Contractors who grow rice for small farms sow cover crops and paddy into standing or flooded fields, where tractors can't go. They need a multirotor drone that carries seed and scatters it from the air. Between sowings the same machine must carry liquid for a spray kit, which is sold separately. It takes off from farm tracks, travels between fields in a pickup, and works in dust, crop debris and light rain. One operator sets it up.

The maker is a small firm with machining and sheet-metal work of its own. It can buy laminating, casting, extrusion, moulding, printing, rubber goods, springs, electronics and surface treatment.

| Need | Target or limit |
|---|---|
| Volume | 100 a year |
| Payload | 10 kg of seed or liquid |
| Hover with full payload | 0.15 h on 4 kW, landing with 15% charge |
| Supply, to suit the users' chargers | 44.4 V nominal |
| Weight with batteries, empty | at most 20 kg, for two people to lift |
| Width over turning propellers | at most 2.3 m |
| Packed for the road | at most 950 x 950 mm, 750 mm high |
| Packing and setting up | one person, no tools |
| Failure of one rotor | controlled landing with full payload |
| Upward proof load at each rotor | 120 N |
| Hard landing, loaded | 3 g |
| Seed flow | from shut to at least 5 kg of paddy a minute |
| Environment | outdoor; dust and light rain |
| Works cost without batteries | at most 6,000 US dollars |

**Design reasoning**

**Staying up with one rotor lost**

1. *Loads.* I budget 15 kg empty, so the machine weighs 25 kg loaded, or 245 N. Three cases size the structure: 120 N up at a rotor, 3 g on the legs, and one dead rotor.

2. *Eight rotors.* Four can't land after a failure without spinning round. Six balance only with the opposite rotor stopped, which leaves no margin for control. With eight of alternating hand, the three left of the failed hand carry half the weight: 123 / 3 = 41 N on average, a little more with trim. I expect about 55 N at peak from each.

3. *Propellers of 533 mm.* Hover takes 31 N a rotor. An 18 inch propeller would need about 4 x 533 / 457 = 4.7 kW for the same lift, over the limit. On a 1,500 mm motor circle, neighbours stand 574 mm apart, so the tips clear by 41 mm.

**Arms that fold without hitting the ground**

4. *Four stubs, each with a fork for two arms.* Eight radial arms hinged at the hub's edge would be about 540 mm long, but the hinges are 440 mm up. Lifting the hub to suit would take the antenna to about 777 mm, over the 750 allowed. Hinges further out would need eight stubs. The fork leaves only 383 mm from hinge to rotor, and a hanging motor clears the floor by about 24 mm.

5. *Arms fold down.* Thrust then shuts the joint: the socket's shoulders press on the upper fork plate. The proof load gives 120 N x 0.383 m = 46 N m, or 1,150 N across the 40 mm between hinge and stop. A sideways fold would put that moment across its hinge pin.

6. *A sprung hook carries only the arm's weight.* Its load passes through its own pivot, so it can't be forced open. It snaps shut as the arm rises and opens by thumb. Three disc springs brake the hinge, so a freed arm sinks gently.

7. *Tubes.* The arm is 25.4 x 0.9 mm 7075: 120 N x 301 mm / 410 mm³ = 88 MPa at the socket's mouth. The stub is 31.75 x 1.2 mm: with both its rotors at proof load, 240 N x 446 mm / 848 mm³ = 126 MPa at the hub clamp. Key screws sit near the tube ends, where bending is least.

8. *The hub is a box.* Two 1.9 mm plates lie 46 mm apart on clamps and posts, so stub moments become pull and push in the sheets. The lower plate has no windows, because the disc and rotor wash throw debris at it.

**Turning and stowing the propellers**

9. *Direct-drive outrunners.* Hover needs about 0.9 N m at 4,000 rpm; the motor gives 1.0 N m continuously and 1.6 N m at peak. At 150 rpm/V, 1.0 N m takes about 16 A in the windings. Two 8 x 16 x 5 mm bearings sit 32 mm apart between centres. A reducer would add wear and parts.

10. *Swinging blades.* Each turns on an 8 mm steel post. With the yoke across the arm, both blades swing back along it and a strap holds them.

**One tank for seed and liquid**

11. *A 12 litre tank.* It takes 10 kg of spray with some air. In a sealed tank, the first litre drawn would lower the pressure of those 2 litres of air by a third, so a rubber valve in the cap lets air in and keeps the liquid from slopping out. Ten kilograms of paddy would need some 17 litres, in which a 10 litre liquid load would slosh more. I sized this one for liquid, so it carries too little seed. Only 33 mm is free between tank and hub, so the filler leans out at the front. For seed, the operator tips the drone back on its heels. It could fall on him as it fills, so before release it must get a folding stand that holds it there and stays on the ground at take-off; its angle and footing are to be worked out for a full tank.

12. *Gate, stirrer and disc in one unit under the tank.* A servo swings a steel gate under a 30 mm square port. A rubber comb turns above it to break bridges. A funnel brings the seed back to the middle, whatever the opening.

13. *The disc's motor hangs above the disc under a hood.* A motor below would stand in the debris. At an estimated 7 kg a minute and 1,100 rpm, throwing takes 0.117 kg/s x 115 rad/s x (0.107 m)² = 0.15 N m, against 0.2 N m rated. The vanes' air drag comes on top, and is to be measured.

**Feeding 4 kW through folding joints**

14. *Two 22.2 V, 16 Ah packs in series.* 44.4 V x 16 Ah x 0.85 = 604 Wh, which is 9 minutes at 4 kW. Hover draws 4,000 / 44.4 = 90 A. Pulling either plug cuts every drive.

15. *Leads run inside.* Each arm's supply and signal pass through stub, fork and arm to a controller under the motor. They snake in the tube to give slack for the fold, and bushes guard both ends of the stub and the socket's inner mouth. The spreader has one sealed seven-pin plug behind the boom.

**Legs and cost**

16. *Splayed 19.05 x 0.7 mm legs.* At 3 g each takes 184 N: 184 N x 63 mm / 179 mm³ = 65 MPa below the socket. A boom clamped behind the front legs is ready for the spray kit.

17. *Aluminium instead of carbon laminate.* Laminate would save weight, but stock tube and cut sheet suit the cost limit. For the same reason the spreader is printed: 100 sets don't repay moulds for its housings. The hover time may yet force laminate on the hub plates and tubes.

**Making**

- Plates, panels, lids: laser-cut sheet, all features through the thickness. Cover and tray are also bent.
- Clamps, fork plates, sockets, mounts: milled 6061. A 40 mm saw reaches the slits of sockets and mounts.
- Motor bases, bells, hangers: turned 6061. Shafts and blade posts: turned stainless steel.
- Tubes: sawn; stubs and arm tubes are also drilled.
- Blades: moulded in glass-filled nylon. At 1,600 a year, two moulds pay.
- Spreader housings, disc, leg tees: printed PA12. The slits of collar and tees are 3.5 mm wide, so that they close on rough bores.
- Tank: rotationally moulded HDPE, with a turned neck welded on.
- Bought: stators and magnets, bearings, controllers, servo, gear motor, disc motor, batteries, flight electronics, plugs and fasteners.

**Assembly and service**

1. Fit hangers, boards, clamps, posts and leg sockets to the lower plate.
2. Build the forks on their stubs, slide these into the hub and close it with the upper plate.
3. Hang the tank, clamp on the spreader, then fit the legs and skids.
4. Bolt each bench-built arm into its fork.
5. Fit mast, cover and battery tray. Run the motors bare from a bench supply, then add propellers and packs.

An arm comes off with its hinge bolt and nut, once its two leads are unplugged in the hub, below battery tray and cover. The stirrer and its motor draw out of the rear without opening the tank.

**Check against the brief**

- *Volume:* the processes suit 100 a year; the shop's hours for 4,400 milled clamps, fork plates, sockets and mounts are to be worked out.
- *Payload:* the tank holds 10 kg of liquid; to be tested with the spray kit, whose fitting must seal above the outlet's key hole. **Missed for paddy:** the tank would take 12 x 10 / 17 = 7 kg if filled to the last corner, and takes about 6 kg as seed heaps. The bowl also flattens to about 7° near the outlet, so some seed will stay behind. Before release the tank must grow to about 12 x 10 / 6 = 20 litres, with a steeper bottom, baffles and a level mark for spray; the longer legs this takes must fit the 750 mm packed height.
- *Hover:* 9.06 minutes at 4 kW, with almost no reserve; to be tested. **Missed at 17 kg empty:** 4 x (27 / 25)^1.5 = 4.5 kW, or 8 minutes. Before release at least 2 kg must come off, and as much again as the larger tank, its baffles and the longer legs add; laminate hub plates and tubes would save about 1 kg of it, and the rest and the cost are to be worked out. The model has none of the changes named here yet: it still has the 12 litre tank, the shorter legs and aluminium hub plates and tubes, and lacks the folding stand.
- *Supply:* met, 44.4 V.
- *Weight:* 15 kg budgeted. Aluminium may bring it to about 17 kg, which would take the hover time below its target, though it is under the 20 kg limit; to be weighed with the larger tank and longer legs.
- *Working width:* met, 2,033 mm over opposite tips, of 2,300 mm allowed.
- *Packed size:* met, about 820 x 820 x 644 mm, within 950 x 950 x 750 mm.
- *One person, no tools:* met for latches, blades and straps. Swapping the spreader for the spray kit takes tools for its clamp and key screws; whether that counts as setting up is to be asked of the buyer.
- *Rotor failure:* enough thrust by calculation, but 41 N takes about 1.2 N m, above the motor's continuous 1.0 N m, so the landing must be prompt; how long the windings bear it is to be worked out, then tested in flight.
- *Proof load:* tubes hold, with 126 MPa at most where 7075-T6 yields at about 500 MPa; the whole arm and fork are to be tested.
- *3 g landing:* legs, of the same alloy, hold with 65 MPa when all four share the load; uneven landings, latches, skids, printed tees, leg sockets and tank are to be tested.
- *Seed flow:* about 7 kg a minute estimated; to be tested.
- *Dust and rain:* to be tested. Motors are open for cooling and rely on varnished windings and sealed bearings.
- *Cost:* not costed. Stock tube, cut sheet and printed housings serve it, but laminate would raise it; to be costed with that change.

design.py (build123d, millimetres) builds the pieces and their assembly, and ends with product, the parts list, where each made piece names the folder of its shop programs. Its other words: bodies: what moves as one, the first standing still; joins: how the copies of a body hold; joints: a tree, each at 0 in the pose drawn; stops: copies that meet at the end of a range; springs: their two ends; cables: drawn only; order: each copy with the way it comes from, and how far; show: about six seconds of the product at work; yearly: how many are made in a year; spec: the ratings, loads, sizes and flows of such a product; drives: what moves each axis; tools: tool points with their payload; balances: it walks, flies, swims or balances. Part 1 of 4:

FILE: design.py
"""Eight-rotor agricultural drone with a seed spreader: four stubs, four Y forks, eight folding arms."""

import functools
import math

from build123d import *


UP, DOWN = (Align.CENTER, Align.CENTER, Align.MIN), (Align.CENTER, Align.CENTER, Align.MAX)
AHEAD = (Align.MIN, Align.CENTER)
X, Y, Z = Vector(1, 0, 0), Vector(0, 1, 0), Vector(0, 0, 1)


def sin(angle):
    return math.sin(math.radians(angle))


def cos(angle):
    return math.cos(math.radians(angle))


def tan(angle):
    return math.tan(math.radians(angle))


def polar(r, angle):
    return r * cos(angle), r * sin(angle)


def corners(x, y):
    return [(x, y), (-x, y), (-x, -y), (x, -y)]


def facing(point, way):
    """A place whose z points that way: out of a hole's mouth, or from a screw's shank to its head."""
    return Plane(point, z_dir=way).location


# ---- Shop sizes
PITCH = {2.5: 0.45, 3: 0.5, 4: 0.7, 5: 0.8, 6: 1}
CLEAR = {2.5: 2.9, 3: 3.4, 4: 4.5, 5: 5.5}
LEAD, CENTRE_D = 0.5, 2  # lead-in chamfer; centre hole
SLIT, SAW_D, PRINT_SLIT = 1.6, 40, 3.5  # slit of a milled clamp, the saw that leaves its round end, and slit of a printed clamp
PILOT_PLAY, TUBE_PLAY = 0.05, 0.15  # a machined bore over a turned pilot, and over a drawn tube
PRINT_PLAY, SLIP_PLAY = 0.25, 0.4  # a printed bore that is slit, and one that is not
KEY_PLAY = 0.2  # a key screw's tip in a tube's wall
SHEET_T, PLATE_T = 1.52, 1.9
PIN_FIT, BEARING_FIT, JOURNAL_PLAY = 0.01, 0.01, 0.01  # how far the seats of pins and bearings, and a g6 journal, lie under size

# ---- Layout
ARM_Z, MOTOR_CIRCLE = 460, 1500
CORNER = MOTOR_CIRCLE / 2 * sin(22.5)  # x and y of a fork's centre
REACH = MOTOR_CIRCLE / 2 * cos(22.5) - CORNER  # from there to a motor
CORNER_S = CORNER * math.sqrt(2)  # the same centre, measured along its stub
ROTOR_POSE = (-2, 70, 110, 4, -31, 8, 83, 64)

# ---- Hub
HUB_W, HUB_DIAGONAL, HUB_GAP = 390, 502, 46
FLOOR_Z, ROOF_Z = ARM_Z - HUB_GAP / 2, ARM_Z + HUB_GAP / 2  # the plates' inner faces
BELLY_Z, DECK_Z = FLOOR_Z - PLATE_T, ROOF_Z + PLATE_T  # and their outer faces
STUB_D, STUB_WALL, STUB_FROM, STUB_SHORT = 31.75, 1.2, 122, 14
LINER_BORE, LINER_L, LINER_LIP = 25, 5, 1.5  # guards the leads at each end of a stub
CLAMP_T, CLAMP_W, CLAMP_SCREW_Y, CLAMP_THREAD, CLAMP_PLAY = 8, 48, 19.5, 10, 0.08
DOWEL_D, DOWEL_L, DOWEL_OUT, DOWEL_Y, DOWEL_REAMED, DOWEL_CUT = 3, 8, 2.5, -11, 3.02, 3.2  # one in each edge of a clamp; its hole in a fork plate and in a hub plate
HUB_CLAMPS = (130, 243)  # along a stub
PANEL_W, PANEL_AT, TAB_W, TAB_X, TAB_PLAY, TAB_LEAD = 150, 189, 16, 45, 0.3, 1
POST_FLATS, POST_THREAD, END_POST = 7.938, 10, (110, 185)
DECK_WINDOW, DECK_WINDOW_AT = (68, 170), 66
GROMMET, GROMMET_AT = (16, 12, 21, 2), (84, -160)  # hole, bore, flange and its thickness
HATCH, HATCH_WINDOW, HATCH_POST = (128, 58), (104, 52), (58, 20)  # over the payload board

# ---- Fork, fold and latch; u runs along an arm from the fork's centre
FORK_CLAMPS = (62, 22)  # back from the fork's centre
FORK_BACK, FORK_WEB, FORK_W, FORK_BOSS = 68, 4, 34, 6
FORK_H, FORK_ARMS = HUB_GAP + 2 * FORK_WEB, ((0, 1), (90, -1))  # each arm's heading, and the side of its inner ear
PIN_D, PIN_L, PIN_U, PIN_Z, EAR_R = 5, 32, 23, 20, 7
EAR_END, SLOT_W, RELIEF_D, SLOT_LEAD, CATCH_ROOT = PIN_U + EAR_R, 20, 5, 1, 14
FOLD, FLANGE_CHAMFER = 90, 2.5  # the chamfered flanges of a fork's two sockets pass each other when both arms hang
SLOT_ROOT = PIN_U - EAR_R * tan(FOLD / 2)  # the tongue meets it when the arm is folded
BUSH_D, BUSH_L, BUSH_FLANGE, BUSH_T, HINGE_PLAY = 8, 8, 12, 1, 0.3
BOLT_D, BOLT_L, BOLT_HEAD, BOLT_HEAD_H, BOLT_THREAD, BOLT_WASHER = 6, 35, 10, 2, 9.5, (15, 5.3, 1.2)  # low-head shoulder screw, M5
BRAKE_DISC, BRAKE_DISCS = (12.5, 6.2, 0.7, 0.77), 3  # DIN 2093 A: outside, inside, thickness, fitted height; each is 1 high when free, and so presses with 660 N
BOLT_SEAT, BOLT_PLAY, BOLT_HEAD_PLAY = FORK_W / 2 - BOLT_HEAD_H, 0.02, 0.5
THRUST_D, THRUST_L, THRUST_PLAY = 10, BOLT_L - BOLT_SEAT - SLOT_W / 2 - BRAKE_DISCS * BRAKE_DISC[3], 0.04
KEY_PIN, KEY_PIN_X, KEY_PIN_Y, THRUST_FLAT, THRUST_FLAT_W = 2, 5.05, 13.5, 4, 3.5  # a spring pin lies in a flat of the thrust sleeve
WAY_LINER, WAY_LINER_LIP = 16, 23  # bore and lip of the bush in a socket's cable way
SET_SCREW_Y, SET_SCREW_L = -(FORK_W + SLOT_W) / 4, 4  # in the outer ear, on each catch pin
TONGUE_W, TONGUE_NOSE, TONGUE_TAPER, GUIDE_W, GUIDE_U = SLOT_W - 2 * BUSH_T, EAR_R - 0.3, 4, SLOT_W - 0.6, 26.5
SOCKET_FACE, SOCKET_SEAT, SPINE_END, LUG_FROM, SOCKET_END = 34, 40, 59, 93, 105
SLEEVE_D, SPINE_W, SPINE_BLEND, LUG_DROP, WAIST_DROP = 30, 16, 10, 23, 15.5
SOCKET_SCREW, SOCKET_KEY_U, KEY_SINK, SOCKET_SAW = (99, -18), 49, 2, (84, -30)
CABLE_WAY, SPOT_D = 20, 8.5
LATCH_U, LATCH_W, LATCH_PLAY, LATCH_FLOOR, LATCH_PIN, LATCH_PIN_L, LATCH_PIN_PLAY = 44, 8, 0.3, 15.3, 4, 16, 0.1
LATCH_TAIL, LATCH_HEEL, LATCH_BOSS, HOOK_DROP, HOOK_TIP, HOOK_RAMP, HOOK_PLAY, HOOK_ROOT = 30, 16, 4.3, 1.5, 1, 40, 0.1, 1.7
LATCH_LIFT = math.degrees(math.asin((PIN_Z - SLEEVE_D / 2) / math.hypot(LATCH_TAIL, PIN_D / 2)) + math.atan(PIN_D / 2 / LATCH_TAIL))
SPRING_U, SPRING_D, SPRING_WIRE, SPRING_COILS, SPRING_FREE, SPRING_SEAT_D, SPRING_SINK = 54, 5.5, 0.7, 5, 12, 6, 1
SPRING_FROM, SPRING_TO = LATCH_FLOOR - SPRING_SINK, PIN_Z + PIN_D / 2 + SPRING_SINK

# ---- Arm and motor mount; x runs outward from the motor's axis, z up from the arm's
ARM_D, ARM_WALL = 25.4, 0.9
SLACK_FROM, SLACK_STEP, SLACK_WAVES = 62, 36, 7  # the leads snake in the tube, and pay out 30 mm for the fold, in a braided sleeve
BAND_X, BAND_W, BAND_T = -175, 25, 2.5  # the blades' strap, wound on the arm while it flies
MOUNT_W, MOUNT_H, MOUNT_WALL, MOUNT_ROOF = 42, 31, 1.6, 3
MOUNT_END, MOUNT_BOX, MOUNT_SEAT, POCKET_END = -89, -66, -56, -53
MOUNT_TOP, MOUNT_KEEL, MOUNT_BLEND = MOUNT_H / 2, 12, 5
MOUNT_SCREW, MOUNT_SAW, MOUNT_SPOT = (-82, 17), (-76, 31), 6.5
MOUNT_CROSS_SAW = (-68, 28, 0)  # a cross slit frees the collar's ends from the box, so that they close on the tube
LID_SCREWS, MOUNT_KEY, LID_THREAD, NOSE_BOSS = [(17, 0), (-61, 16), (-61, -16)], (-61, 0), 6, 4
PHASE_X, PHASE_D = -19.5, 8
ESC, ESC_X, ESC_PAD = (52, 30, 12), -14, 0.5
VENT, VENT_Y = (40, 2), 17

# ---- Motor, on the same z
MOTOR_D, BASE_D, BASE_TOP, BASE_CHAMFER, PILOT_D, PILOT_H = 67, 62, 22, 5, 20, 1.5
MOTOR_PCD, BASE_VENT_D = 30, 12  # four M4 on 30
BEARING_BORE, BEARING_D, BEARING_W, INNER_RING_D, BEARING_CLEAR = 8, 16, 5, 10.6, 13.5  # 688-2RS, clearance C3
BASE_FOOT, BASE_END, STATOR_SEAT, STATOR_SHOULDER = MOUNT_TOP - PILOT_H, 51, 22, 25
STATOR_D, STATOR_Z, STATOR_H, SLOTS, POLES, AIR_GAP = 60, 31, 12, 12, 14, 0.3
TOOTH_W, SHOE_T, COIL_W, COIL_FROM, COIL_TO = 5, 1.5, 9, 18, 28
RING_BORE, RING_FROM, RING_TO, MAGNET_SHARE = 63.4, 25, 47, 0.72
BELL_SPIGOT, BELL_FLOOR, BELL_TOP, BELL_TOP_D, BELL_VENT_R, BELL_VENT_D, BELL_VENTS = 3, 52, 60, 44, 21.5, 12, 8
SHAFT_HEAD, SHAFT_HEAD_H, SHAFT_PRESS = 10, 4, 0.02
SHIM_D, SHIM_T, END_PLAY = 10, BELL_FLOOR - BASE_END, 0.1  # the lower shim is picked to give this play
CLIP_T, CLIP_GROOVE, CLIP_SLOT = 0.8, 7.6, 0.9  # DIN 471
CLIP_Z = BASE_FOOT - END_PLAY - SHIM_T - CLIP_T
SHAFT_END = CLIP_Z - 1.6

# ---- Propeller, 21 x 7 inch
PROP_D, PROP_PITCH, PIVOT_R, BLADE_SWING = 533, 178, 19, 91
YOKE_T, YOKE_END_R, BAR_W, BAR_L, YOKE_SCREW_Y = 6.5, 9, 13.4, 30, 10
PIVOT_D, PIVOT_FOOT, PIVOT_PLAY, PIVOT_THREAD = 8, 7, 0.25, 7.6  # a steel post, pressed into the yoke
NIP_WASHER, NIP_DISC = (18, 8.4, 1), (16, 8.2, 0.4, 0.65)  # DIN 2093 C: 0.9 high when free, it nips the root with 130 N, for about 0.3 N m
ROOT_W, ROOT_L, ROOT_T, EDGE_T = 24, 16, 5, 0.8
PIVOT_H = ROOT_T + 2 * NIP_WASHER[2] + NIP_DISC[3]
CAMBER = 0.03
ROOT_END = 11  # a flat keeps the gate's vestige off the yoke
BLADE_Z = BELL_TOP + YOKE_T + NIP_WASHER[2] + ROOT_T / 2
# radius, chord, thickness, share of the pitch angle, rise
BLADE = [(28, 22, 4.4, 0, 0), (36, 22.5, 4.4, 0, 0), (46, 26, 4.4, 0.2, 0.2), (58, 34, 4.4, 0.6, 0.8), (72, 41, 4.3, 0.92, 1.6), (88, 44, 4.1, 1, 2),
         (108, 44, 3.8, 1, 2.2), (132, 42, 3.5, 1, 2.4), (158, 38, 3.1, 1, 2.6), (184, 33, 2.7, 1, 2.8), (210, 28, 2.3, 1, 3), (232, 23, 2, 1, 3.2),
         (248, 18, 1.8, 1, 3.3), (259, 13, 1.6, 1, 3.4), (PROP_D / 2, 7, 1.4, 1, 3.5)]

# ---- Top stack and mast
PAN_W, PAN_L, PAN_T, PAN_R, PAN_SEAM, COVER_H, TRAY_H = 224, 250, 0.91, 1, 0.1, 29, 28
DECK_POST_H, DECK_POST, SPACER_D, TRAY_GAP = 30, (101, 112), 8, 2
COVER_Z = DECK_Z + DECK_POST_H + PAN_T  # the cover's roof is whole, and sheds what drains from the tray
TRAY_Z = COVER_Z + TRAY_GAP  # the straps pass between the two
TRAY_WINDOW, TRAY_WINDOW_X = (62, 64), 47
COVER_NOTCH, COVER_NOTCH_X, COVER_NOTCH_Y = (4, 4.5), 30, -40  # for the leads of the two receivers
SEAL_W, SEAL_T, SEAL_IN = 5, 3, 2  # the cover's rim sinks a third into this foam
PACK, PACK_GAP, PACK_PAD, PACK_EDGE = (92, 200, 61), 2, 3, 4
PACK_Z, PACKS_W = TRAY_Z + PAN_T + PACK_PAD, 2 * PACK[0] + PACK_GAP
STRAP_W, STRAP_T, STRAP_Y = 25, 1.5, 55
MAST_AT, MAST_D, MAST_PLAY, MAST_SUNK = (156, -127), 4, 0.1, 30  # on this rod the receiver rings at 40 Hz, well under the rotors' 53 to 67 Hz in hover
MAST_FLAT, MAST_FLAT_L, MAST_KEY = 1.6, 6.5, 6  # set screws on two flats, and a flat on the foot's stud, keep the compass's heading
FOOT_D, FOOT_BASE, FOOT_TIP, FOOT_H, FOOT_THREAD, FOOT_STUD, FOOT_FLAT = 14, 12, 9, 60, 10, 8, 3.2
PUCK_D, PUCK_H, PUCK_Z, PUCK_STEM, PUCK_STEM_D = 62, 12, 632, 10, 11.5
MAST_LEAD, MAST_TIE_Z = (0, 3.5, 1.5), 585  # x, y and radius of the lead behind the mast

# ---- Electronics
BOARD_T, BOARD_POST, BOARD_HOLE = 1.6, 10, 3.2
BOARD_Z = FLOOR_Z + BOARD_POST
PDB_W, PDB_HOLE, ARM_PLUG_Y, SIGNAL_Y, HEADER_IN = 104, 46, 11, 24, 6  # the distribution board lies with an edge to each stub
ARM_PLUG, ARM_PLUG_IN, ARM_PIN_X, ARM_PIN_PITCH, ARM_PIN_HOLE = (34, 15.7, 8.2), 14, 40, 7.2, 2.7  # XT60, mated
MAIN_PADS, BRANCH_PADS, SIGNAL_PAD = [(20, 4), (4, 20)], [(-24, -14), (-20, 12)], (6, -22)  # on the board
TERMINAL, TERMINAL_PINS, TERMINAL_PITCH, TERMINAL_PIN, TERMINAL_SQUARE = (13, 13, 9), 5, 2.54, 1.5, 1.1  # press-fit block, tapped M6: five rows of five square pins, whose corners bite the plated holes
LUG_W, LUG_T, LUG_END, LUG_TUBE, LUG_BORE, LUG_BARREL, LUG_TURN, MAIN_LEAD = 12, 2, 24, 7.5, 5.5, 11, 8, 8.5  # ring terminal M6, and its silicone lead of 16 mm2
PAYLOAD_BOARD, PAYLOAD_HOLE, PAYLOAD_AT = (96, 54), (44, 23), (0, -158)
PAYLOAD_IN, PAYLOAD_SIGNAL, LIGHT_PLUG, SPREADER_PLUG = (-22, 19), (18, 21), (32, -21), (42, 0)  # on the board
REGULATOR, REGULATOR_HOLES, REGULATOR_AT = (56, 38, 20), 66, (0, -104)
CONTROLLER, CONTROLLER_PAD = (48, 72, 18), 4
POWER_MODULE, POWER_MODULE_AT = (40, 28, 12), (0, 66)
RECEIVER, RECEIVER_AT = (24, 40, 12), (104, 160)
MAIN_PLUG, MAIN_AT, MAIN_HOLES, MAIN_POLES, MAIN_SOCKET_H, MAIN_UNDER, MAIN_PLUG_H = (34, 16), (60, 148), 48, 16, 16, 6, 20  # one for each pack
MAIN_PIN, MAIN_SHROUD, MAIN_KEY, MAIN_PLAY = 8, 2, 4, 0.4
FUSE, FUSE_AT, FUSE_POLES, FUSE_POLE_D, FUSE_HOLES = (50, 22, 16), (0, 172), 30, 8, 12

# ---- Landing gear
SKID_X, SKID_Z, SKID_L, LEG_Y, SPLAY = 255, 16, 610, 105, 9.5
LEG_D, LEG_WALL, BAR_D, BAR_WALL = 19.05, 0.7, 15.875, 0.9
LEG_L = (BELLY_Z - SKID_Z) / cos(SPLAY)  # from the skid's axis to the hub
LEG_X = SKID_X - LEG_L * sin(SPLAY)
LEG_SCREWS, LEG_FLANGE, LEG_FLANGE_R, LEG_LOBE, LEG_SEAT, LEG_SPOT = [(0, 22), (0, -22), (-32, 0)], 6.5, 15.5, 7, 4, 9.6
LEG_SOCKET_D, LEG_SOCKET_L, LEG_FLOOR, LEG_KEEL, LEG_BLEND, LEG_CLAMP, LEG_SAW = 25, 42, 8, 19.5, 6.5, (-14.5, -35), (-27, -33)
LEG_CROSS_SAW = (-27, 0, -23)  # a cross slit frees the collar's ends from the flange, so that they close on the leg
TEE_D, TEE_L, TEE_H, TEE_FLOOR, TEE_SCREW, EAR_W, EAR_D = 27, 56, 46, 12, 18, 14, 13
PAD_D, PAD_L, PAD_END, PAD_FIT = 2 * SKID_Z, 110, 6, 0.05
BRACE_Z, BRACE_L, BOOM_Z, BOOM_L, BAR_BACK = 124, 520, 172, 750, 22.5
BAR_Y = BAR_BACK - LEG_Y
BAR_CLAMP_L, SADDLE_W, SADDLE_X, SADDLE_R, CAP_SINK, INSERT_D = 44, 22, -4, 11.5, 1.5, 5
TIE_X, TIE_W, TIE_T, HOSE_CLIP_X, HOSE_CLIP_W, HOSE_CLIP_SCREW, HOSE_EYE = 124, 4.8, 1.3, -302, 11, 15, 27
LIGHT_FROM, LIGHT_L, LIGHT_D = 140, 212, 25
LEG_TIE_Z, LIGHT_LEAD, SPREADER_LEAD = LIGHT_FROM + LIGHT_L + 5, (0, -12, 1.25), (10.6, 6.2, 2.75)  # x, y and radius of the leads on a leg
LINK_X, LINK_D, LINK_L = 64, 14, 48  # the spreader's plug, behind the boom

# ---- Tank, a sprayer's, of 12 litres; z from the rim of its bowl. For seed, the drone is tipped back on its heels while it is filled
TANK_Z, TANK_D, TANK_WALL, TANK_H, TANK_BOWL, TANK_CROWN = 304, 350, 3, 90, 82, 8
TANK_EDGE, TANK_SHOULDER, TANK_BLEND, TANK_COVE = 12, 20, 7, 4
OUTLET_D, OUTLET_BORE, OUTLET_END = 58, 51, -102
HANGER_AT, TANK_LUG_H, TANK_GROOVE, TANK_LEDGE, LUG_EDGE = 120, 60, 5.5, 21, 6
FILLER_AT, FILLER_LEAN, FILLER_D, FILLER_H, FILLER_BORE, FILLER_PITCH = (0, -203, 76), 30, 72, 17, 60, 3
FILLER_HOLE, FILLER_FLANGE, FILLER_FLANGE_T, FILLER_ROOT, THREAD_RELIEF = 66, 77, 2, 68, 3  # the neck is spin-welded into the tank
SNOUT_W, SNOUT_L, SNOUT_CHIN, SNOUT_RISE, SNOUT_ROOT = 100, 92, 16, 16, -130
FILLER = Pos(FILLER_AT) * Rot(FILLER_LEAN, 0, 0)
CAP_D, CAP_H, CAP_TOP, CAP_FLUTES, FLUTE_D, FLUTE_DEEP, CAP_EDGE, CAP_GUIDE = 84, 19, 3, 12, 13, 1.5, 2, 2.5
GASKET_T, GASKET_GAP = 2, 1.4  # as cut, and as the cap squeezes it
VALVE_D, VALVE_T, VALVE_STEM, VALVE_BEAD, CAP_VENTS, CAP_VENT_R, CAP_VENT_D = 16, 1.2, 4, 6, 4, 5, 2.5  # an umbrella valve under the cap's vents
HANGER_D, HANGER_STEM, HANGER_FLANGE, HANGER_FLANGE_T, HANGER_THREAD, WASHER_D, WASHER_T = 14, 9, 25, 2, 12, 28, 3.04
HANGER_L = BELLY_Z - TANK_Z

# ---- Spreader, in the product's z
NECK_D, NECK_WALL, NECK_FOOT, FLARE_D, FLARE_H, NECK_JOINT, NECK_TOP = 64, 2.5, 113, 100, 25, 168, 221
GATE_Y, GATE_T, GATE_PLAY, GATE_TURN, GATE_HUB, GATE_LAP, GATE_WING, FLOOR_T = 56, 0.91, 0.4, 45, 11, 2.5, 0.6, 2.5
PORT_R, PORT_H, PORT_MID, PORT_SPAN = 58, 42, 3, 42  # a square port of 30 x 30, measured from the gate's pivot: radius, radial diagonal, angle of its middle, angle across
GATE_Z, GATE_R = NECK_JOINT - GATE_PLAY - GATE_T, PORT_R + PORT_H / 2 + GATE_LAP
HORN_D, HORN_T, HORN_TOP, HORN_HUB, HORN_PCD = 20, 3, 17.4, 9, 14  # round servo horn with four M3
SERVO, SERVO_AXIS, SERVO_UP, SERVO_EARS, SERVO_EAR_T, SERVO_HOLES = (20, 40.4, 36.7), 10.1, 10, 54.5, 2.5, (10, 49.5)  # standard servo
SERVO_Z, SERVO_MID = GATE_Z - HORN_TOP, GATE_Y - SERVO_AXIS + SERVO[1] / 2
SPLINE_D, SPLINE_FROM, SPLINE_TO = 5.9, 11.6, 15.4  # 25-tooth spline
DRIVE_BOX_W, DRIVE_BOX_END, DRIVE_BOX_WALL, SHELF_T = 46, 99, 2, 9
NECK_SCREWS, NECK_BOSS, NECK_PILOT, NECK_PILOT_H, TAPPING_D, TAPPING_PILOT = [(0, -36.5), (18.5, 77), (-18.5, 77)], 9, 6, 1.5, 2.9, 2.3
COLLAR_SCREW, COLLAR_KEY, COLLAR_KEY_R, COLLAR_KEY_HOLE, KEY_INSERT = (39, 212), 240, 35, 3.5, (4, 4)  # a key screw passes from the collar into the tank's outlet
STIR_X, STIR_Y, STIR_PORT, STIR_WALL, STIR_BOSS, STIR_EAR, STIR_EAR_R = -6, 25, 28, 3, 10, 18.5, 4  # the stirrer lies over the corner where the port opens first
STIR_Z = NECK_JOINT + FLOOR_T + STIR_PORT / 2
GEAR_MOTOR_D, GEAR_MOTOR_L, GEAR_MOTOR_PCD, GEAR_MOTOR_BOSS, GEAR_MOTOR_BOSS_H, GEAR_SHAFT_D, GEAR_SHAFT_L, GEAR_SHAFT_FLAT = 22, 54, 17, 12, 2, 4, 12, 3.5
ARBOR_D, ARBOR_END, JOURNAL_D, JOURNAL_END = 10, 48, 5, 53.5  # from the gear motor's face
COMB_D, COMB_T, COMB_MID, FINGERS, FINGER_W, FINGER_GAP = 26, 3, 28, 3, 6, 5
COMB_L = FINGERS * (FINGER_W + FINGER_GAP) - FINGER_GAP
DISC_D, DISC_Z, DISC_T, DISC_RISE, DISC_HUB_D, DISC_HUB_H, DISC_SINK, VANES, VANE_T, VANE_H, VANE_FROM = 215, 85, 2, 4, 24, 6, 2, 6, 2.5, 23, 30
SPINNER_D, SPINNER_H, SPINNER_BASE, SPINNER_BASE_H, SPINNER_SEAT, SPINNER_SHAFT, SPINNER_THREAD = 46.4, 25, 40, 4, 18, 4, 5  # the disc's outrunner, which hangs bell down
SPINNER_PCD, SPINNER_BELL_PCD = 25, 12  # four M3 on each
SPINNER_Z = DISC_Z + DISC_HUB_H + SPINNER_H
HOOD_D, HOOD_WALL, HOOD_SKIRT, HOOD_EAVE, HOOD_PILOT, HOOD_FLOOR, STRUT_AT, LEAD_WAY, LEAD_RISE = 53, 2, 14, 3, 2, 12, 70, 6, 30
THROAT_D, THROAT_Z, FUNNEL_Z = 38, 151, 164  # a funnel brings the seed back to the middle, whatever the gate's opening
DISC_ESC, DISC_ESC_AT = (7, 30, 16), (17, 73)

# ---- Places
STUBS = [Rot(0, 0, 45 + 90 * k) * Pos(0, 0, ARM_Z) for k in range(4)]
FORKS = [Rot(0, 0, 90 * k) * Pos(CORNER, CORNER, ARM_Z) for k in range(4)]
ARMS = [fork * Rot(0, 0, turn) for fork in FORKS for turn in (0, 90)]
HEADING = [90 * (k // 2 + k % 2) for k in range(8)]
MOTORS = [arm * Pos(REACH, 0, 0) for arm in ARMS]
ROTORS = [motor * Rot(0, 0, pose - heading) for motor, pose, heading in zip(MOTORS, ROTOR_POSE, HEADING)]
PIVOTS = [[rotor * Rot(0, 0, turn) * Pos(PIVOT_R, 0, BLADE_Z) for turn in (0, 180)] for rotor in ROTORS]
FORK_CLAMPS_S = [CORNER_S - back for back in FORK_CLAMPS]
LEGS = [Rot(0, 0, turn) * Pos(SKID_X, y, SKID_Z) * Rot(0, -SPLAY, 0) for turn in (0, 180) for y in (-LEG_Y, LEG_Y)]
FRONT_LEGS = [LEGS[0], LEGS[3]]
SKIDS = [Pos(x, 0, SKID_Z) * Rot(-90, 0, 0) for x in (SKID_X, -SKID_X)]
LEG_POSTS = [(side * (LEG_X + x), side * (at + y)) for side in (1, -1) for at in (-LEG_Y, LEG_Y) for x, y in LEG_SCREWS]
HATCH_POSTS = [(PAYLOAD_AT[0] + x, PAYLOAD_AT[1] + y) for x, y in corners(*HATCH_POST)]
POSTS = LEG_POSTS + corners(*END_POST) + HATCH_POSTS
PANELS = [Rot(0, 0, 90 * k) * Pos(0, SHEET_T / 2 - PANEL_AT, ARM_Z) * Rot(90, 0, 0) for k in range(4)]
PDB = Rot(0, 0, 45) * Pos(0, 0, BOARD_Z)
BOARD_POSTS = [tuple((PDB * Pos(x, y)).position)[:2] for x, y in corners(PDB_HOLE, PDB_HOLE)] + [(PAYLOAD_AT[0] + x, PAYLOAD_AT[1] + y) for x, y in corners(*PAYLOAD_HOLE)]
REGULATOR_SCREWS = [(REGULATOR_AT[0] + side * REGULATOR_HOLES / 2, REGULATOR_AT[1]) for side in (1, -1)]
MAINS = [(side * MAIN_AT[0], MAIN_AT[1]) for side in (1, -1)]
DECK_UNIT_SCREWS = [(x + side * apart / 2, y) for (x, y), apart in [*[(at, MAIN_HOLES) for at in MAINS], (FUSE_AT, FUSE_HOLES)] for side in (1, -1)]
HANGERS = corners(HANGER_AT, HANGER_AT)
GROMMETS = [(side * GROMMET_AT[0], GROMMET_AT[1]) for side in (1, -1)]
MOTOR_SCREWS = [polar(MOTOR_PCD / 2, turn) for turn in range(45, 360, 90)]
GEAR_MOTOR_SCREWS, SPINNER_SCREWS, DISC_SCREWS = [[polar(pcd / 2, turn) for turn in range(45, 360, 90)] for pcd in (GEAR_MOTOR_PCD, SPINNER_PCD, SPINNER_BELL_PCD)]
HORN_SCREWS = [polar(HORN_PCD / 2, turn) for turn in range(0, 360, 90)]
SERVO_SCREWS = [(x, SERVO_MID + y) for x, y in corners(SERVO_HOLES[0] / 2, SERVO_HOLES[1] / 2)]
BRACE_X = SKID_X - (BRACE_Z - SKID_Z) * tan(SPLAY)  # where a leg passes the brace
SADDLE_MID = (BOOM_Z - BRACE_Z) / 2
STUB_L, STUB_KEYS = CORNER_S - STUB_SHORT - STUB_FROM, [(s - STUB_FROM, 4) for s in (HUB_CLAMPS[0], FORK_CLAMPS_S[1])]  # at the ends, where it doesn't bend
ARM_L, ARM_KEYS = REACH + MOUNT_SEAT - SOCKET_SEAT, [(SOCKET_KEY_U - SOCKET_SEAT, 4), (REACH + MOUNT_KEY[0] - SOCKET_SEAT, 3)]
LEG_TUBE_L, MAST_L = LEG_L - LEG_FLOOR - TEE_FLOOR, PUCK_Z - DECK_Z - FOOT_H + MAST_SUNK
ALONG_X, ALONG_Y = Rot(0, 90, 0), Rot(-90, 0, 0)  # lay a piece's z that way
HUB_SEATS, FORK_SEATS = [[stub * Pos(s, 0, 0) for stub in STUBS for s in along] for along in (HUB_CLAMPS, FORK_CLAMPS_S)]
LEG_TOPS = [leg * Pos(0, 0, LEG_L) for leg in LEGS]
BAR_CLAMPS = [Pos(side * BRACE_X, -LEG_Y, BRACE_Z) for side in (1, -1)]
SADDLES = [Pos(side * (BRACE_X + SADDLE_X), BAR_Y, BRACE_Z) for side in (1, -1)]
HOSE_CLIP, TANK, SERVO_SEAT = Pos(HOSE_CLIP_X, BAR_Y, BOOM_Z), Pos(0, 0, TANK_Z), Pos(0, GATE_Y, SERVO_Z)
STIR = Pos(STIR_X, STIR_Y, STIR_Z) * ALONG_Y  # the face of the stirrer's motor
STIR_EARS = [(STIR_EAR, 0), (-STIR_EAR, 0)]
LEAD_START = Rot(0, 0, STRUT_AT) * Pos(SPINNER_BASE / 2, 0, SPINNER_Z - 1.5) * Rot(0, 90 - LEAD_RISE, 0)  # where the disc motor's lead leaves it
HINGES = [arm * Plane((PIN_U, 0, -PIN_Z), x_dir=-X, z_dir=Y if k % 2 else -Y).location for k, arm in enumerate(ARMS)]  # z points to the outer ear
TERMINALS = [Pos((PDB * Pos(*at, BOARD_T)).position) for at in MAIN_PADS]
LUGS = [terminal * Pos(0, 0, TERMINAL[2]) * Rot(0, 0, 90 + side * LUG_TURN) for terminal, side in zip(TERMINALS, (1, -1))]
SPINNER, MAST_Z, SHELF_Z = Pos(0, 0, SPINNER_Z), DECK_Z + FOOT_H - MAST_SUNK, SERVO_Z - SHELF_T
KEY_SEAT = facing((*polar(COLLAR_KEY_R, COLLAR_KEY), COLLAR_SCREW[1]), (*polar(1, COLLAR_KEY), 0))
LINK = Pos(LINK_X, BAR_Y + (BAR_D + LINK_D) / 2, BOOM_Z)
EARS = [*[leg * facing((0, side * TEE_SCREW, TEE_SCREW), X) for leg in LEGS for side in (1, -1)],  # the printed clamps' screws
        *[clamp * Rot(0, -side * SPLAY, 0) * facing((side * (TEE_SCREW + 1), 0, 0), -Y) for clamp, side in zip(BAR_CLAMPS, (1, -1))],
        HOSE_CLIP * facing((0, 0, -HOSE_CLIP_SCREW), -Y), facing((0, *COLLAR_SCREW), X)]


# ---- Features that many pieces share; each cuts along -z of the current locations
def drilled(d, depth):
    Cylinder(d / 2, depth, align=DOWN, mode=Mode.SUBTRACT)


def bored(d, depth):
    drilled(d, depth)
    Cone(d / 2 - LEAD, d / 2 + LEAD, 2 * LEAD, align=DOWN, mode=Mode.SUBTRACT)


def tapped(d, depth):
    drilled(d, depth)
    drilled(d - PITCH[d], depth + 3 * PITCH[d])


def centred():
    Cone(0, CENTRE_D / 2, CENTRE_D / 2 / tan(30), align=DOWN, mode=Mode.SUBTRACT)


def turned(*points):
    """Half the section of a round piece, from (radius, z) points."""
    with BuildSketch(Plane.XZ, mode=Mode.PRIVATE) as half:
        Polygon(*points, align=None)
    return half.sketch


def collar(d, width, reach, blend):
    """The section of a round collar with a keel toward +x for its clamp screw."""
    with BuildSketch(mode=Mode.PRIVATE) as section:
        Circle(d / 2)
        Rectangle(reach, width, align=AHEAD)
        fillet(section.vertices().filter_by(lambda v: 0 < v.X < d / 2), blend)
    return section.sketch


def hull(*circles):
    """The outline drawn tight round (x, y, radius) circles, which are listed anticlockwise."""
    ways = [math.degrees(math.atan2(b[1] - a[1], b[0] - a[0]) - math.acos((a[2] - b[2]) / math.dist(a[:2], b[:2]))) for a, b in zip(circles, circles[1:] + circles[:1])]
    on = lambda circle, way: Vector(*circle[:2]) + Vector(*polar(circle[2], way))
    edges = []
    for k, circle in enumerate(circles):
        edges.append(Edge.make_three_point_arc(on(circle, ways[k - 1]), on(circle, ways[k - 1] + (ways[k] - ways[k - 1]) % 360 / 2), on(circle, ways[k])))
        edges.append(Edge.make_line(on(circle, ways[k]), on(circles[(k + 1) % len(circles)], ways[k])))
    return Face(Wire(edges))


def wedge(inner, outer, middle, span):
    """A sector of a ring."""
    a, b = middle - span / 2, middle + span / 2
    return Face(Wire([Edge.make_line(polar(inner, a), polar(outer, a)), Edge.make_three_point_arc(polar(outer, a), polar(outer, middle), polar(outer, b)),
                      Edge.make_line(polar(outer, b), polar(inner, b)), Edge.make_three_point_arc(polar(inner, b), polar(inner, middle), polar(inner, a))]))


def d_section(d, flat, play=0):
    """A shaft with a flat toward +x; flat is the size across it."""
    with BuildSketch(mode=Mode.PRIVATE) as section:
        Circle((d + play) / 2)
        split(bisect_by=Plane.YZ.offset(flat - (d - play) / 2), keep=Keep.BOTTOM)
    return section.sketch


def tube(d, wall, length, keys=(), through=False):
    """A tube along z; keys are (z, screw size) of holes in the wall toward +x, or through both walls."""
    with BuildPart() as part:
        Cylinder(d / 2, length, align=UP)
        Hole(d / 2 - wall)
        for z, size in keys:
            with Locations(facing((d / 2, 0, z), X)):
                drilled(size + KEY_PLAY, d if through else d / 2)
    return part.part


# ---- Hub
def hub_plate():
    """What both plates have: the outline, the panels' slots, and holes for clamps and posts."""
    with BuildSketch(mode=Mode.PRIVATE) as plate:
        Rectangle(HUB_W, HUB_W)
        Rectangle(HUB_DIAGONAL, HUB_DIAGONAL, rotation=45, mode=Mode.INTERSECT)
        fillet(plate.vertices(), 6)
        with PolarLocations(PANEL_AT, 4), Locations((0, TAB_X), (0, -TAB_X)):
            Rectangle(SHEET_T + TAB_PLAY, TAB_W + TAB_PLAY, mode=Mode.SUBTRACT)
        with PolarLocations(0, 4, 45), Locations(*[(s, side * CLAMP_SCREW_Y) for s in HUB_CLAMPS for side in (1, -1)], (HUB_CLAMPS[0], 0)):
            Circle(CLEAR[4] / 2, mode=Mode.SUBTRACT)
        with PolarLocations(0, 4, 45), Locations(*[(s, DOWEL_Y) for s in HUB_CLAMPS]):
            Circle(DOWEL_CUT / 2, mode=Mode.SUBTRACT)
        with Locations(*POSTS):
            Circle(CLEAR[4] / 2, mode=Mode.SUBTRACT)
    return plate.sketch


def make_lower_plate():
    """It has no windows, so that it shields the boards from what the disc and the rotor wash throw up."""
    with BuildPart() as plate:
        with BuildSketch():
            add(hub_plate())
            with Locations(*HANGERS):
                Circle(CLEAR[5] / 2, mode=Mode.SUBTRACT)
            with Locations(*BOARD_POSTS, *REGULATOR_SCREWS):
                Circle(CLEAR[3] / 2, mode=Mode.SUBTRACT)
            with Locations(*GROMMETS):
                Circle(GROMMET[0] / 2, mode=Mode.SUBTRACT)
        extrude(amount=PLATE_T)
    return plate.part


def make_upper_plate():
    with BuildPart() as plate:
        with BuildSketch():
            add(hub_plate())
            with PolarLocations(DECK_WINDOW_AT, 2):
                RectangleRounded(*DECK_WINDOW, 12, mode=Mode.SUBTRACT)
            with Locations(PAYLOAD_AT):
                RectangleRounded(*HATCH_WINDOW, 4, mode=Mode.SUBTRACT)
            with Locations(*corners(*DECK_POST)):
                Circle(CLEAR[4] / 2, mode=Mode.SUBTRACT)
            with Locations(MAST_AT):
                add(d_section(FOOT_THREAD, FOOT_THREAD / 2 + FOOT_FLAT, TAB_PLAY), mode=Mode.SUBTRACT)
            with Locations(*MAINS):
                RectangleRounded(MAIN_PLUG[0] + 0.6, MAIN_PLUG[1] + 0.6, 4, mode=Mode.SUBTRACT)
            with Locations(FUSE_AT), GridLocations(FUSE_POLES, 0, 2, 1):
                Circle(FUSE_POLE_D / 2 + 0.5, mode=Mode.SUBTRACT)
            with Locations(*DECK_UNIT_SCREWS):
                Circle(CLEAR[3] / 2, mode=Mode.SUBTRACT)
        extrude(amount=PLATE_T)
    return plate.part


def make_hatch():
    with BuildPart() as hatch:
        with BuildSketch():
            RectangleRounded(*HATCH, 4)
            with Locations(*corners(*HATCH_POST)):
                Circle(CLEAR[4] / 2, mode=Mode.SUBTRACT)
        extrude(amount=SHEET_T)
    return hatch.part


def make_side_panel():
    """It stands on the lower plate, bedded in sealant; the deck drops over its upper tabs."""
    with BuildPart() as panel:
        with BuildSketch() as outline:
            with Locations((0, -TAB_PLAY / 2)):
                Rectangle(PANEL_W, HUB_GAP - TAB_PLAY)
            with Locations((TAB_X, 0), (-TAB_X, 0)):
                Rectangle(TAB_W, HUB_GAP + 2 * PLATE_T)
            chamfer(outline.vertices().filter_by(lambda v: abs(v.Y) > HUB_GAP / 2 + 1), TAB_LEAD)
        extrude(amount=SHEET_T)
    return panel.part


def make_hub_post():
    with BuildPart() as post:
        with BuildSketch():
            RegularPolygon(POST_FLATS / 2, 6, major_radius=False)
        extrude(amount=HUB_GAP)
        with Locations(facing((0, 0, HUB_GAP), Z), facing((0, 0, 0), -Z)):
            tapped(4, POST_THREAD)
    return post.part


def make_tube_clamp():
    """Its axis is x. The long screw on the +y side draws the slit shut; the clamps at a stub's ends take two key screws."""
    top = HUB_GAP / 2
    with BuildPart() as clamp:
        with BuildSketch(Plane.YZ):
            RectangleRounded(CLAMP_W, HUB_GAP, 1.5)
        extrude(amount=CLAMP_T / 2, both=True)
        with Locations(facing((CLAMP_T / 2, 0, 0), X), facing((-CLAMP_T / 2, 0, 0), -X)):
            bored(STUB_D + CLAMP_PLAY, CLAMP_T)
        with Locations(facing((0, -CLAMP_SCREW_Y, top), Z), facing((0, -CLAMP_SCREW_Y, -top), -Z)):
            tapped(4, CLAMP_THREAD)
        with Locations(facing((0, DOWEL_Y, top), Z), facing((0, DOWEL_Y, -top), -Z)):
            bored(DOWEL_D - PIN_FIT, DOWEL_L - DOWEL_OUT + LEAD)
        with Locations((0, CLAMP_SCREW_Y, top)):
            drilled(CLEAR[4], top)
        with Locations((0, CLAMP_SCREW_Y, 0), (0, 0, top), (0, 0, 0)):
            drilled(4, top)
        with Locations((0, CLAMP_W / 2, 0)):
            Box(2 * CLAMP_T, CLAMP_W, SLIT, mode=Mode.SUBTRACT)
    return clamp.part


def make_stub():
    return tube(STUB_D, STUB_WALL, STUB_L, STUB_KEYS, through=True)


# ---- Fork and fold
def fork_plate(root, play, dowel_y):
    """What both plates have. Arms leave along +x and +y; a slot's play is taken from its outer ear."""
    side, back, edge = FORK_W / 2, FORK_BACK / math.sqrt(2), SLOT_W / 2
    with BuildPart() as plate:
        with BuildSketch() as outline:
            Polygon((EAR_END, -side), (EAR_END, side), (side, side), (side, EAR_END), (-side, EAR_END), (-side, side), (-side - back, side - back), (side - back, -side - back), (side, -side), align=None)
            fillet(outline.vertices().filter_by(lambda v: max(v.X, v.Y) < EAR_END - 1), 3.3)
            for turn, inner in FORK_ARMS:
                with Locations(Rot(0, 0, turn) * Pos(root, -inner * play / 2)):
                    Rectangle(EAR_END, SLOT_W + play, align=AHEAD, mode=Mode.SUBTRACT)
            chamfer(outline.vertices().filter_by(lambda v: max(v.X, v.Y) > EAR_END - 1 and min(abs(v.X), abs(v.Y)) < edge + 1), SLOT_LEAD)
        extrude(amount=2 * EAR_R)
        with BuildSketch(Plane.XY.offset(FORK_WEB)):
            with Locations((FORK_BOSS, FORK_BOSS)):
                RectangleRounded(2 * FORK_BACK, 2 * FORK_BACK, 7, align=(Align.MAX, Align.MAX))
        extrude(amount=2 * EAR_R, mode=Mode.SUBTRACT)
        with Locations(Rot(0, 0, 45)):
            with Locations(*[(-at, y) for at in FORK_CLAMPS for y in (CLAMP_SCREW_Y, -CLAMP_SCREW_Y)], (-FORK_CLAMPS[1], 0)):
                Hole(CLEAR[4] / 2)
            with Locations(*[(-at, dowel_y) for at in FORK_CLAMPS]):
                Hole(DOWEL_REAMED / 2)
            with Locations((-sum(FORK_CLAMPS) / 2, 0)):
                Hole(CABLE_WAY / 2)
    return plate.part


def make_lower_fork_plate():
    """It carries the hinges. The bolt's head lies flush in the inner ear, and the thrust sleeve slides in the outer one."""
    side = FORK_W / 2
    with BuildPart() as plate:
        add(fork_plate(SLOT_ROOT, HINGE_PLAY, DOWEL_Y))
        for turn, inner in FORK_ARMS:
            with Locations(Rot(0, 0, turn)):
                with Locations((SLOT_ROOT, inner * (SLOT_W - RELIEF_D) / 2), (SLOT_ROOT, -inner * ((SLOT_W - RELIEF_D) / 2 + HINGE_PLAY))):
                    Hole(RELIEF_D / 2)
                with Locations(facing((PIN_U, -inner * side, EAR_R), -inner * Y)):
                    bored(THRUST_D, side)
                    drilled(BOLT_D + BOLT_PLAY, FORK_W)
                with Locations(facing((PIN_U, inner * EAR_END, EAR_R), inner * Y)):
                    drilled(BOLT_HEAD + BOLT_HEAD_PLAY, EAR_END - BOLT_SEAT)
                with Locations((PIN_U - KEY_PIN_X, -inner * KEY_PIN_Y)):
                    Hole(KEY_PIN / 2)
    return plate.part


def make_upper_fork_plate():
    """Drawn upside down. Its ears stop the raised arms, and carry the catch pins."""
    with BuildPart() as plate:
        add(fork_plate(CATCH_ROOT, 0, -DOWEL_Y))
        fillet(plate.edges().filter_by(Axis.Z).filter_by(lambda edge: abs(max(edge.center().X, edge.center().Y) - CATCH_ROOT) < 0.01), RELIEF_D / 2)
        for turn, inner in FORK_ARMS:
            with Locations(Rot(0, 0, turn)):
                with Locations(facing((PIN_U, -inner * FORK_W / 2, EAR_R), -inner * Y)):
                    bored(PIN_D - PIN_FIT, FORK_W)
                with Locations(facing((PIN_U, inner * SET_SCREW_Y, 0), -Z)):
                    drilled(3, EAR_R)
    return plate.part


def thrust_section():
    r = (THRUST_D - THRUST_PLAY) / 2
    return [(r - 0.3, 0), (r, 0.3), (r, THRUST_L)]


def make_thrust_sleeve():
    """The disc springs push it against the tongue, whose bushes then rub on it and on the inner ear with about 1.4 N m:
    a freed arm sinks to its stop, and stays folded. The spring pin in its flat keeps it from turning and from falling out."""
    with BuildPart() as sleeve:
        revolve(turned((0, 0), *thrust_section(), (0, THRUST_L)))
        Hole((BOLT_D + BOLT_PLAY) / 2)
        with Locations((THRUST_FLAT, 0, KEY_PIN_Y - SLOT_W / 2)):
            Box(THRUST_D, THRUST_D, THRUST_FLAT_W, align=(Align.MIN, Align.CENTER, Align.CENTER), mode=Mode.SUBTRACT)
    return sleeve.part


def make_arm_socket():
    """Hinge tongue below, stop shoulders and latch slot above, a window for the leads between them."""
    top, window = FORK_H / 2, PIN_Z - EAR_R
    with BuildPart() as socket:
        with BuildSketch(Plane.YZ.offset(EAR_END)) as flange:
            Rectangle(FORK_W, FORK_H)
            chamfer(flange.vertices().group_by(Axis.Y)[0], FLANGE_CHAMFER)
        extrude(amount=SOCKET_SEAT - EAR_END)
        with Locations((SOCKET_FACE, 0, window)):
            Box(FORK_W, FORK_W, FORK_H, align=(Align.MAX, Align.CENTER, Align.MAX), mode=Mode.SUBTRACT)
        with Locations((GUIDE_U, 0, PIN_Z)):
            Box(EAR_END - GUIDE_U, GUIDE_W, 2 * EAR_R, align=(Align.MIN, Align.CENTER, Align.CENTER))
        with BuildSketch(Plane.XZ):
            add(hull((PIN_U, -PIN_Z, TONGUE_NOSE), (PIN_U + TONGUE_TAPER, -PIN_Z, EAR_R)))
            with Locations((PIN_U + TONGUE_TAPER, -PIN_Z)):
                Rectangle(SOCKET_FACE - PIN_U - TONGUE_TAPER, 2 * EAR_R, align=AHEAD)
        extrude(amount=TONGUE_W / 2, both=True)
        for turn, end in ((-90, SOCKET_END), (90, SPINE_END)):
            with BuildSketch(Plane.YZ.offset(SOCKET_SEAT)):
                add(collar(SLEEVE_D, SPINE_W, top, SPINE_BLEND), rotation=turn)
            extrude(amount=end - SOCKET_SEAT)
        for drop, end in ((WAIST_DROP, LUG_FROM), (LUG_DROP, SOCKET_END)):
            with Locations((SPINE_END, 0, -drop)):
                Box(end - SPINE_END, FORK_W, top, align=(Align.MIN, Align.CENTER, Align.MAX), mode=Mode.SUBTRACT)
        with Locations(facing((SOCKET_END, 0, 0), X)):
            bored(ARM_D + TUBE_PLAY, SOCKET_END - SOCKET_SEAT)
            drilled(CABLE_WAY, SOCKET_END)
        with Locations(facing((SOCKET_FACE, 0, 0), -X)):
            bored(CABLE_WAY, LEAD)
        with Locations((0, 0, LATCH_FLOOR)):
            Box(SPINE_END, LATCH_W + LATCH_PLAY, top, align=(Align.MIN, Align.CENTER, Align.MIN), mode=Mode.SUBTRACT)
        with Locations((SPRING_U, 0, LATCH_FLOOR)):
            drilled(SPRING_SEAT_D, SPRING_SINK)
        with Locations(facing((PIN_U, TONGUE_W / 2, -PIN_Z), Y)):
            bored(BUSH_D, TONGUE_W)
        with Locations(facing((LATCH_U, SPINE_W / 2, PIN_Z), Y)):
            drilled(LATCH_PIN, SPINE_W)
        with Locations(facing((SOCKET_KEY_U, 0, -top), -Z)):
            drilled(SPOT_D, KEY_SINK)
            drilled(4, top)
        with Locations(facing((SOCKET_SCREW[0], FORK_W / 2, SOCKET_SCREW[1]), Y)):
            drilled(SPOT_D, (FORK_W - SPINE_W) / 2)
            drilled(CLEAR[4], FORK_W / 2)
            drilled(4, FORK_W)
        with BuildSketch(Plane.XZ):
            with Locations((SOCKET_SAW[0] + SAW_D / 2, SOCKET_SAW[1])):
                SlotCenterToCenter(SAW_D, SAW_D)
        extrude(amount=SLIT / 2, both=True, mode=Mode.SUBTRACT)
    return socket.part


def make_latch():
    """Drawn about its pivot. The hook's face is square to the line from pin to pivot, so the load can't lift it.
    With the arm folded, the heel rests on the slot's floor: the spring stays seated, and the ramp level with the pin.
    The ramp is flat enough to ride over the pin dry, up to a friction of 1."""
    pin, r = PIN_U - LATCH_U - HOOK_PLAY, PIN_D / 2
    nose = pin - r - HOOK_TIP - (r + HOOK_DROP) / tan(HOOK_RAMP)
    with BuildPart() as latch:
        with BuildSketch(Plane.XZ) as side:
            Polygon((pin - r, -HOOK_DROP), (pin - r, r), (-LATCH_HEEL, r), (-LATCH_HEEL, -LATCH_BOSS), (0, -LATCH_BOSS), (0, r), (LATCH_TAIL, r),
                    (LATCH_TAIL, EAR_R), (nose, EAR_R), (nose, r), (pin - r - HOOK_TIP, -HOOK_DROP), align=None)
            fillet(side.vertices().filter_by(lambda v: v.Y > r + 1), 2)
            fillet(side.vertices().filter_by(lambda v: nose + 1 < v.X < -1 and abs(v.Y - r) < 0.01), HOOK_ROOT)
            Circle(LATCH_BOSS)
            fillet(side.vertices().filter_by(lambda v: abs(v.X) < LATCH_BOSS and abs(v.Y - r) < 0.01), r)
            Circle((LATCH_PIN + LATCH_PIN_PLAY) / 2, mode=Mode.SUBTRACT)
        extrude(amount=LATCH_W / 2, both=True)
        with Locations(facing((SPRING_U - LATCH_U, 0, r), -Z)):
            drilled(SPRING_SEAT_D, SPRING_SINK)
    return latch.part


def make_latch_spring():
    return tube(SPRING_D, SPRING_WIRE, SPRING_TO - SPRING_FROM)


# ---- Arm and motor mount
def make_arm_tube():
    return tube(ARM_D, ARM_WALL, ARM_L, ARM_KEYS)


def mount_outline(inset=0, end=MOUNT_BOX):
    with BuildSketch(mode=Mode.PRIVATE) as outline:
        Circle(MOUNT_W / 2 - inset)
        Rectangle(-end, MOUNT_W - 2 * inset, align=(Align.MAX, Align.CENTER))
    return outline.sketch

def make_motor_mount():
    with BuildPart() as mount:
        extrude(mount_outline(), amount=MOUNT_TOP, both=True)
        with BuildSketch(Plane.YZ.offset(MOUNT_END)):
            add(collar(SLEEVE_D, MOUNT_KEEL, MOUNT_W / 2, MOUNT_BLEND))
        extrude(amount=MOUNT_BOX - MOUNT_END)
        with BuildSketch(Plane.XY.offset(-MOUNT_TOP)) as pocket:
            add(mount_outline(MOUNT_WALL, POCKET_END))
            with Locations(LID_SCREWS[0]):
                Circle(NOSE_BOSS, mode=Mode.SUBTRACT)
            fillet(pocket.vertices().filter_by(lambda v: v.X < POCKET_END + 1 or v.X > MOUNT_W / 4 and abs(v.Y) > 1), MOUNT_BLEND)
        extrude(amount=MOUNT_H - MOUNT_ROOF, mode=Mode.SUBTRACT)
        with Locations(facing((MOUNT_END, 0, 0), -X)):
            bored(ARM_D + TUBE_PLAY, MOUNT_SEAT - MOUNT_END)
            drilled(CABLE_WAY, POCKET_END - MOUNT_END + 2)
        with Locations((0, 0, MOUNT_TOP)):
            bored(PILOT_D + PILOT_PLAY, MOUNT_ROOF)
            with Locations(*MOTOR_SCREWS):
                drilled(CLEAR[4], MOUNT_ROOF)
            with Locations((PHASE_X, 0)):
                drilled(PHASE_D, MOUNT_ROOF)
            with Locations(MOUNT_SCREW):
                drilled(MOUNT_SPOT, MOUNT_TOP - MOUNT_KEEL / 2)
                drilled(CLEAR[3], MOUNT_TOP)
                drilled(3, MOUNT_H)
        with Locations(*[facing((x, y, -MOUNT_TOP), -Z) for x, y in LID_SCREWS]):
            tapped(3, LID_THREAD)
        with Locations(facing((*MOUNT_KEY, -MOUNT_TOP), -Z)):
            drilled(3, MOUNT_TOP)
        with BuildSketch():
            with Locations((MOUNT_SAW[0] - SAW_D / 2, MOUNT_SAW[1])):
                SlotCenterToCenter(SAW_D, SAW_D)
        extrude(amount=SLIT / 2, both=True, mode=Mode.SUBTRACT)
        with Locations(facing(MOUNT_CROSS_SAW, X)):
            Cylinder(SAW_D / 2, SLIT, mode=Mode.SUBTRACT)
    return mount.part


def make_mount_lid():
    """It is the speed controller's heat spreader."""
    with BuildPart() as lid:
        with BuildSketch():
            add(mount_outline())
            with Locations(*LID_SCREWS, MOUNT_KEY):
                Circle(CLEAR[3] / 2, mode=Mode.SUBTRACT)
            with Locations((POCKET_END / 2, VENT_Y), (POCKET_END / 2, -VENT_Y)):
                SlotOverall(*VENT, mode=Mode.SUBTRACT)
        extrude(amount=SHEET_T)
    return lid.part


# ---- Motor
def base_section():
    seat, r = STATOR_SEAT / 2, BASE_D / 2
    return [(PILOT_D / 2 - LEAD, BASE_FOOT), (PILOT_D / 2, BASE_FOOT + LEAD), (PILOT_D / 2, MOUNT_TOP), (r - BASE_CHAMFER, MOUNT_TOP), (r, MOUNT_TOP + BASE_CHAMFER), (r, BASE_TOP),
            (STATOR_SHOULDER / 2, BASE_TOP), (STATOR_SHOULDER / 2, STATOR_Z), (seat, STATOR_Z), (seat, BASE_END - LEAD), (seat - LEAD, BASE_END)]


def make_motor_base():
    with BuildPart() as base:
        revolve(turned((0, BASE_FOOT), *base_section(), (0, BASE_END)))
        Hole(BEARING_CLEAR / 2)
        with Locations(facing((0, 0, BASE_END), Z), facing((0, 0, BASE_FOOT), -Z)):
            bored(BEARING_D - BEARING_FIT, BEARING_W)
        with Locations(*MOTOR_SCREWS):
            with Locations((0, 0, BASE_TOP)):
                drilled(4, BASE_TOP)
        with PolarLocations(-PHASE_X, 4):
            Hole(BASE_VENT_D / 2)
    return base.part


def bell_outside():
    spigot, r = RING_BORE / 2 - 0.02, MOTOR_D / 2
    return [(spigot - LEAD, RING_TO - BELL_SPIGOT), (spigot, RING_TO - BELL_SPIGOT + LEAD), (spigot, RING_TO), (r, RING_TO), (r, BELL_FLOOR - 1), (BELL_TOP_D / 2, BELL_TOP)]


def bell_inside():
    r = STATOR_D / 2
    return [(r, RING_TO - BELL_SPIGOT), (r, BELL_FLOOR - 2), (r - 2, BELL_FLOOR)]


def make_motor_bell():
    with BuildPart() as bell:
        revolve(turned(*bell_outside(), (0, BELL_TOP), (0, BELL_FLOOR), *bell_inside()[::-1]))
        with Locations((0, 0, BELL_TOP)):
            bored(BEARING_BORE, BELL_TOP)
        with Locations((0, YOKE_SCREW_Y), (0, -YOKE_SCREW_Y)):
            Hole(4 / 2)
        with PolarLocations(BELL_VENT_R, BELL_VENTS, 180 / BELL_VENTS):
            Hole(BELL_VENT_D / 2)
    return bell.part


def shaft_section():
    """The head carries the thrust, and is the yoke's pilot."""
    r, press, head, top = (BEARING_BORE - JOURNAL_PLAY) / 2, (BEARING_BORE + SHAFT_PRESS) / 2, (SHAFT_HEAD - PILOT_PLAY) / 2, BELL_TOP + SHAFT_HEAD_H
    return [(r - LEAD, SHAFT_END), (r, SHAFT_END + LEAD), (r, BELL_FLOOR), (press, BELL_FLOOR + LEAD), (press, BELL_TOP), (head, BELL_TOP), (head, top - LEAD), (head - LEAD, top)]


def make_motor_shaft():
    with BuildPart() as shaft:
        revolve(turned((0, SHAFT_END), *shaft_section(), (0, BELL_TOP + SHAFT_HEAD_H)))
        with BuildSketch(Plane.XY.offset(CLIP_Z)):
            Circle(BEARING_BORE)
            Circle(CLIP_GROOVE / 2, mode=Mode.SUBTRACT)
        extrude(amount=CLIP_SLOT, mode=Mode.SUBTRACT)
        with Locations(facing((0, 0, SHAFT_END), -Z)):
            centred()
    return shaft.part


def make_motor_stator():
    r = STATOR_D / 2
    with BuildPart() as stator:
        with BuildSketch(Plane.XY.offset(STATOR_Z)):
            Circle(r / 2)
            with PolarLocations(0, SLOTS):
                Rectangle(r - 1, TOOTH_W, align=AHEAD)
                add(wedge(r - SHOE_T, r, 0, 0.86 * 360 / SLOTS))
            Circle(STATOR_SEAT / 2 + 0.02, mode=Mode.SUBTRACT)
        extrude(amount=STATOR_H)
        with BuildSketch(*[Plane((*polar(COIL_FROM, turn), STATOR_Z + STATOR_H / 2), z_dir=polar(1, turn), x_dir=(0, 0, 1)) for turn in range(0, 360, 360 // SLOTS)]):
            RectangleRounded(STATOR_H + 6, COIL_W, 3)  # the coils
        extrude(amount=COIL_TO - COIL_FROM)
    return stator.part


def make_magnet_ring():
    with BuildPart() as ring:
        with Locations((0, 0, RING_FROM)):
            Cylinder(MOTOR_D / 2, RING_TO - RING_FROM, align=UP)
        Hole(RING_BORE / 2)
        with BuildSketch(Plane.XY.offset(STATOR_Z - 0.5)):
            with PolarLocations(0, POLES):
                add(wedge(STATOR_D / 2 + AIR_GAP, RING_BORE / 2 + 0.5, 0, MAGNET_SHARE * 360 / POLES))
        extrude(amount=STATOR_H + 1)
    return ring.part


# ---- Propeller
def yoke_outline():
    x, y = BAR_W / 2 - 2, BAR_L / 2 - 2
    return hull((PIVOT_R, 0, YOKE_END_R), (x, y, 2), (-x, y, 2), (-PIVOT_R, 0, YOKE_END_R), (-x, -y, 2), (x, -y, 2))


def make_propeller_yoke():
    """The cross bar carries the cap and stops the folded blades."""
    with BuildPart() as yoke:
        extrude(yoke_outline(), amount=YOKE_T + PIVOT_H, dir=Z)
        with Locations(*[(side * (BAR_W / 2 + PIVOT_R), 0, YOKE_T) for side in (1, -1)]):
            Box(2 * PIVOT_R, 2 * BAR_L, PIVOT_H, align=UP, mode=Mode.SUBTRACT)
        with Locations(facing((0, 0, 0), -Z)):
            bored(SHAFT_HEAD, YOKE_T + PIVOT_H)
        with GridLocations(0, 2 * YOKE_SCREW_Y, 1, 2):
            Hole(CLEAR[4] / 2)
        with Locations((PIVOT_R, 0), (-PIVOT_R, 0)):
            Hole(PIVOT_FOOT / 2)
    return yoke.part


def pivot_section():
    foot, r, end = (PIVOT_FOOT + SHAFT_PRESS) / 2, PIVOT_D / 2, LEAD - YOKE_T
    return [(foot - 0.3, end), (foot, end + LEAD), (foot, 0), (r, 0), (r, PIVOT_H - 0.3), (r - 0.3, PIVOT_H)]


def make_pivot_post():
    """The yoke takes the blade's pull of 1100 N straight from it; the screw in its top only keeps the cap. z = 0 is its shoulder."""
    with BuildPart() as post:
        revolve(turned((0, LEAD - YOKE_T), *pivot_section(), (0, PIVOT_H)))
        with Locations((0, 0, PIVOT_H)):
            tapped(4, PIVOT_THREAD)
    return post.part


def make_propeller_cap():
    with BuildPart() as cap:
        extrude(yoke_outline(), amount=SHEET_T, dir=Z)
        with Locations((0, YOKE_SCREW_Y), (0, -YOKE_SCREW_Y), (PIVOT_R, 0), (-PIVOT_R, 0)):
            Hole(CLEAR[4] / 2)
    return cap.part


def blade_slope(radius, share):
    return share * PROP_PITCH / (2 * math.pi * radius)
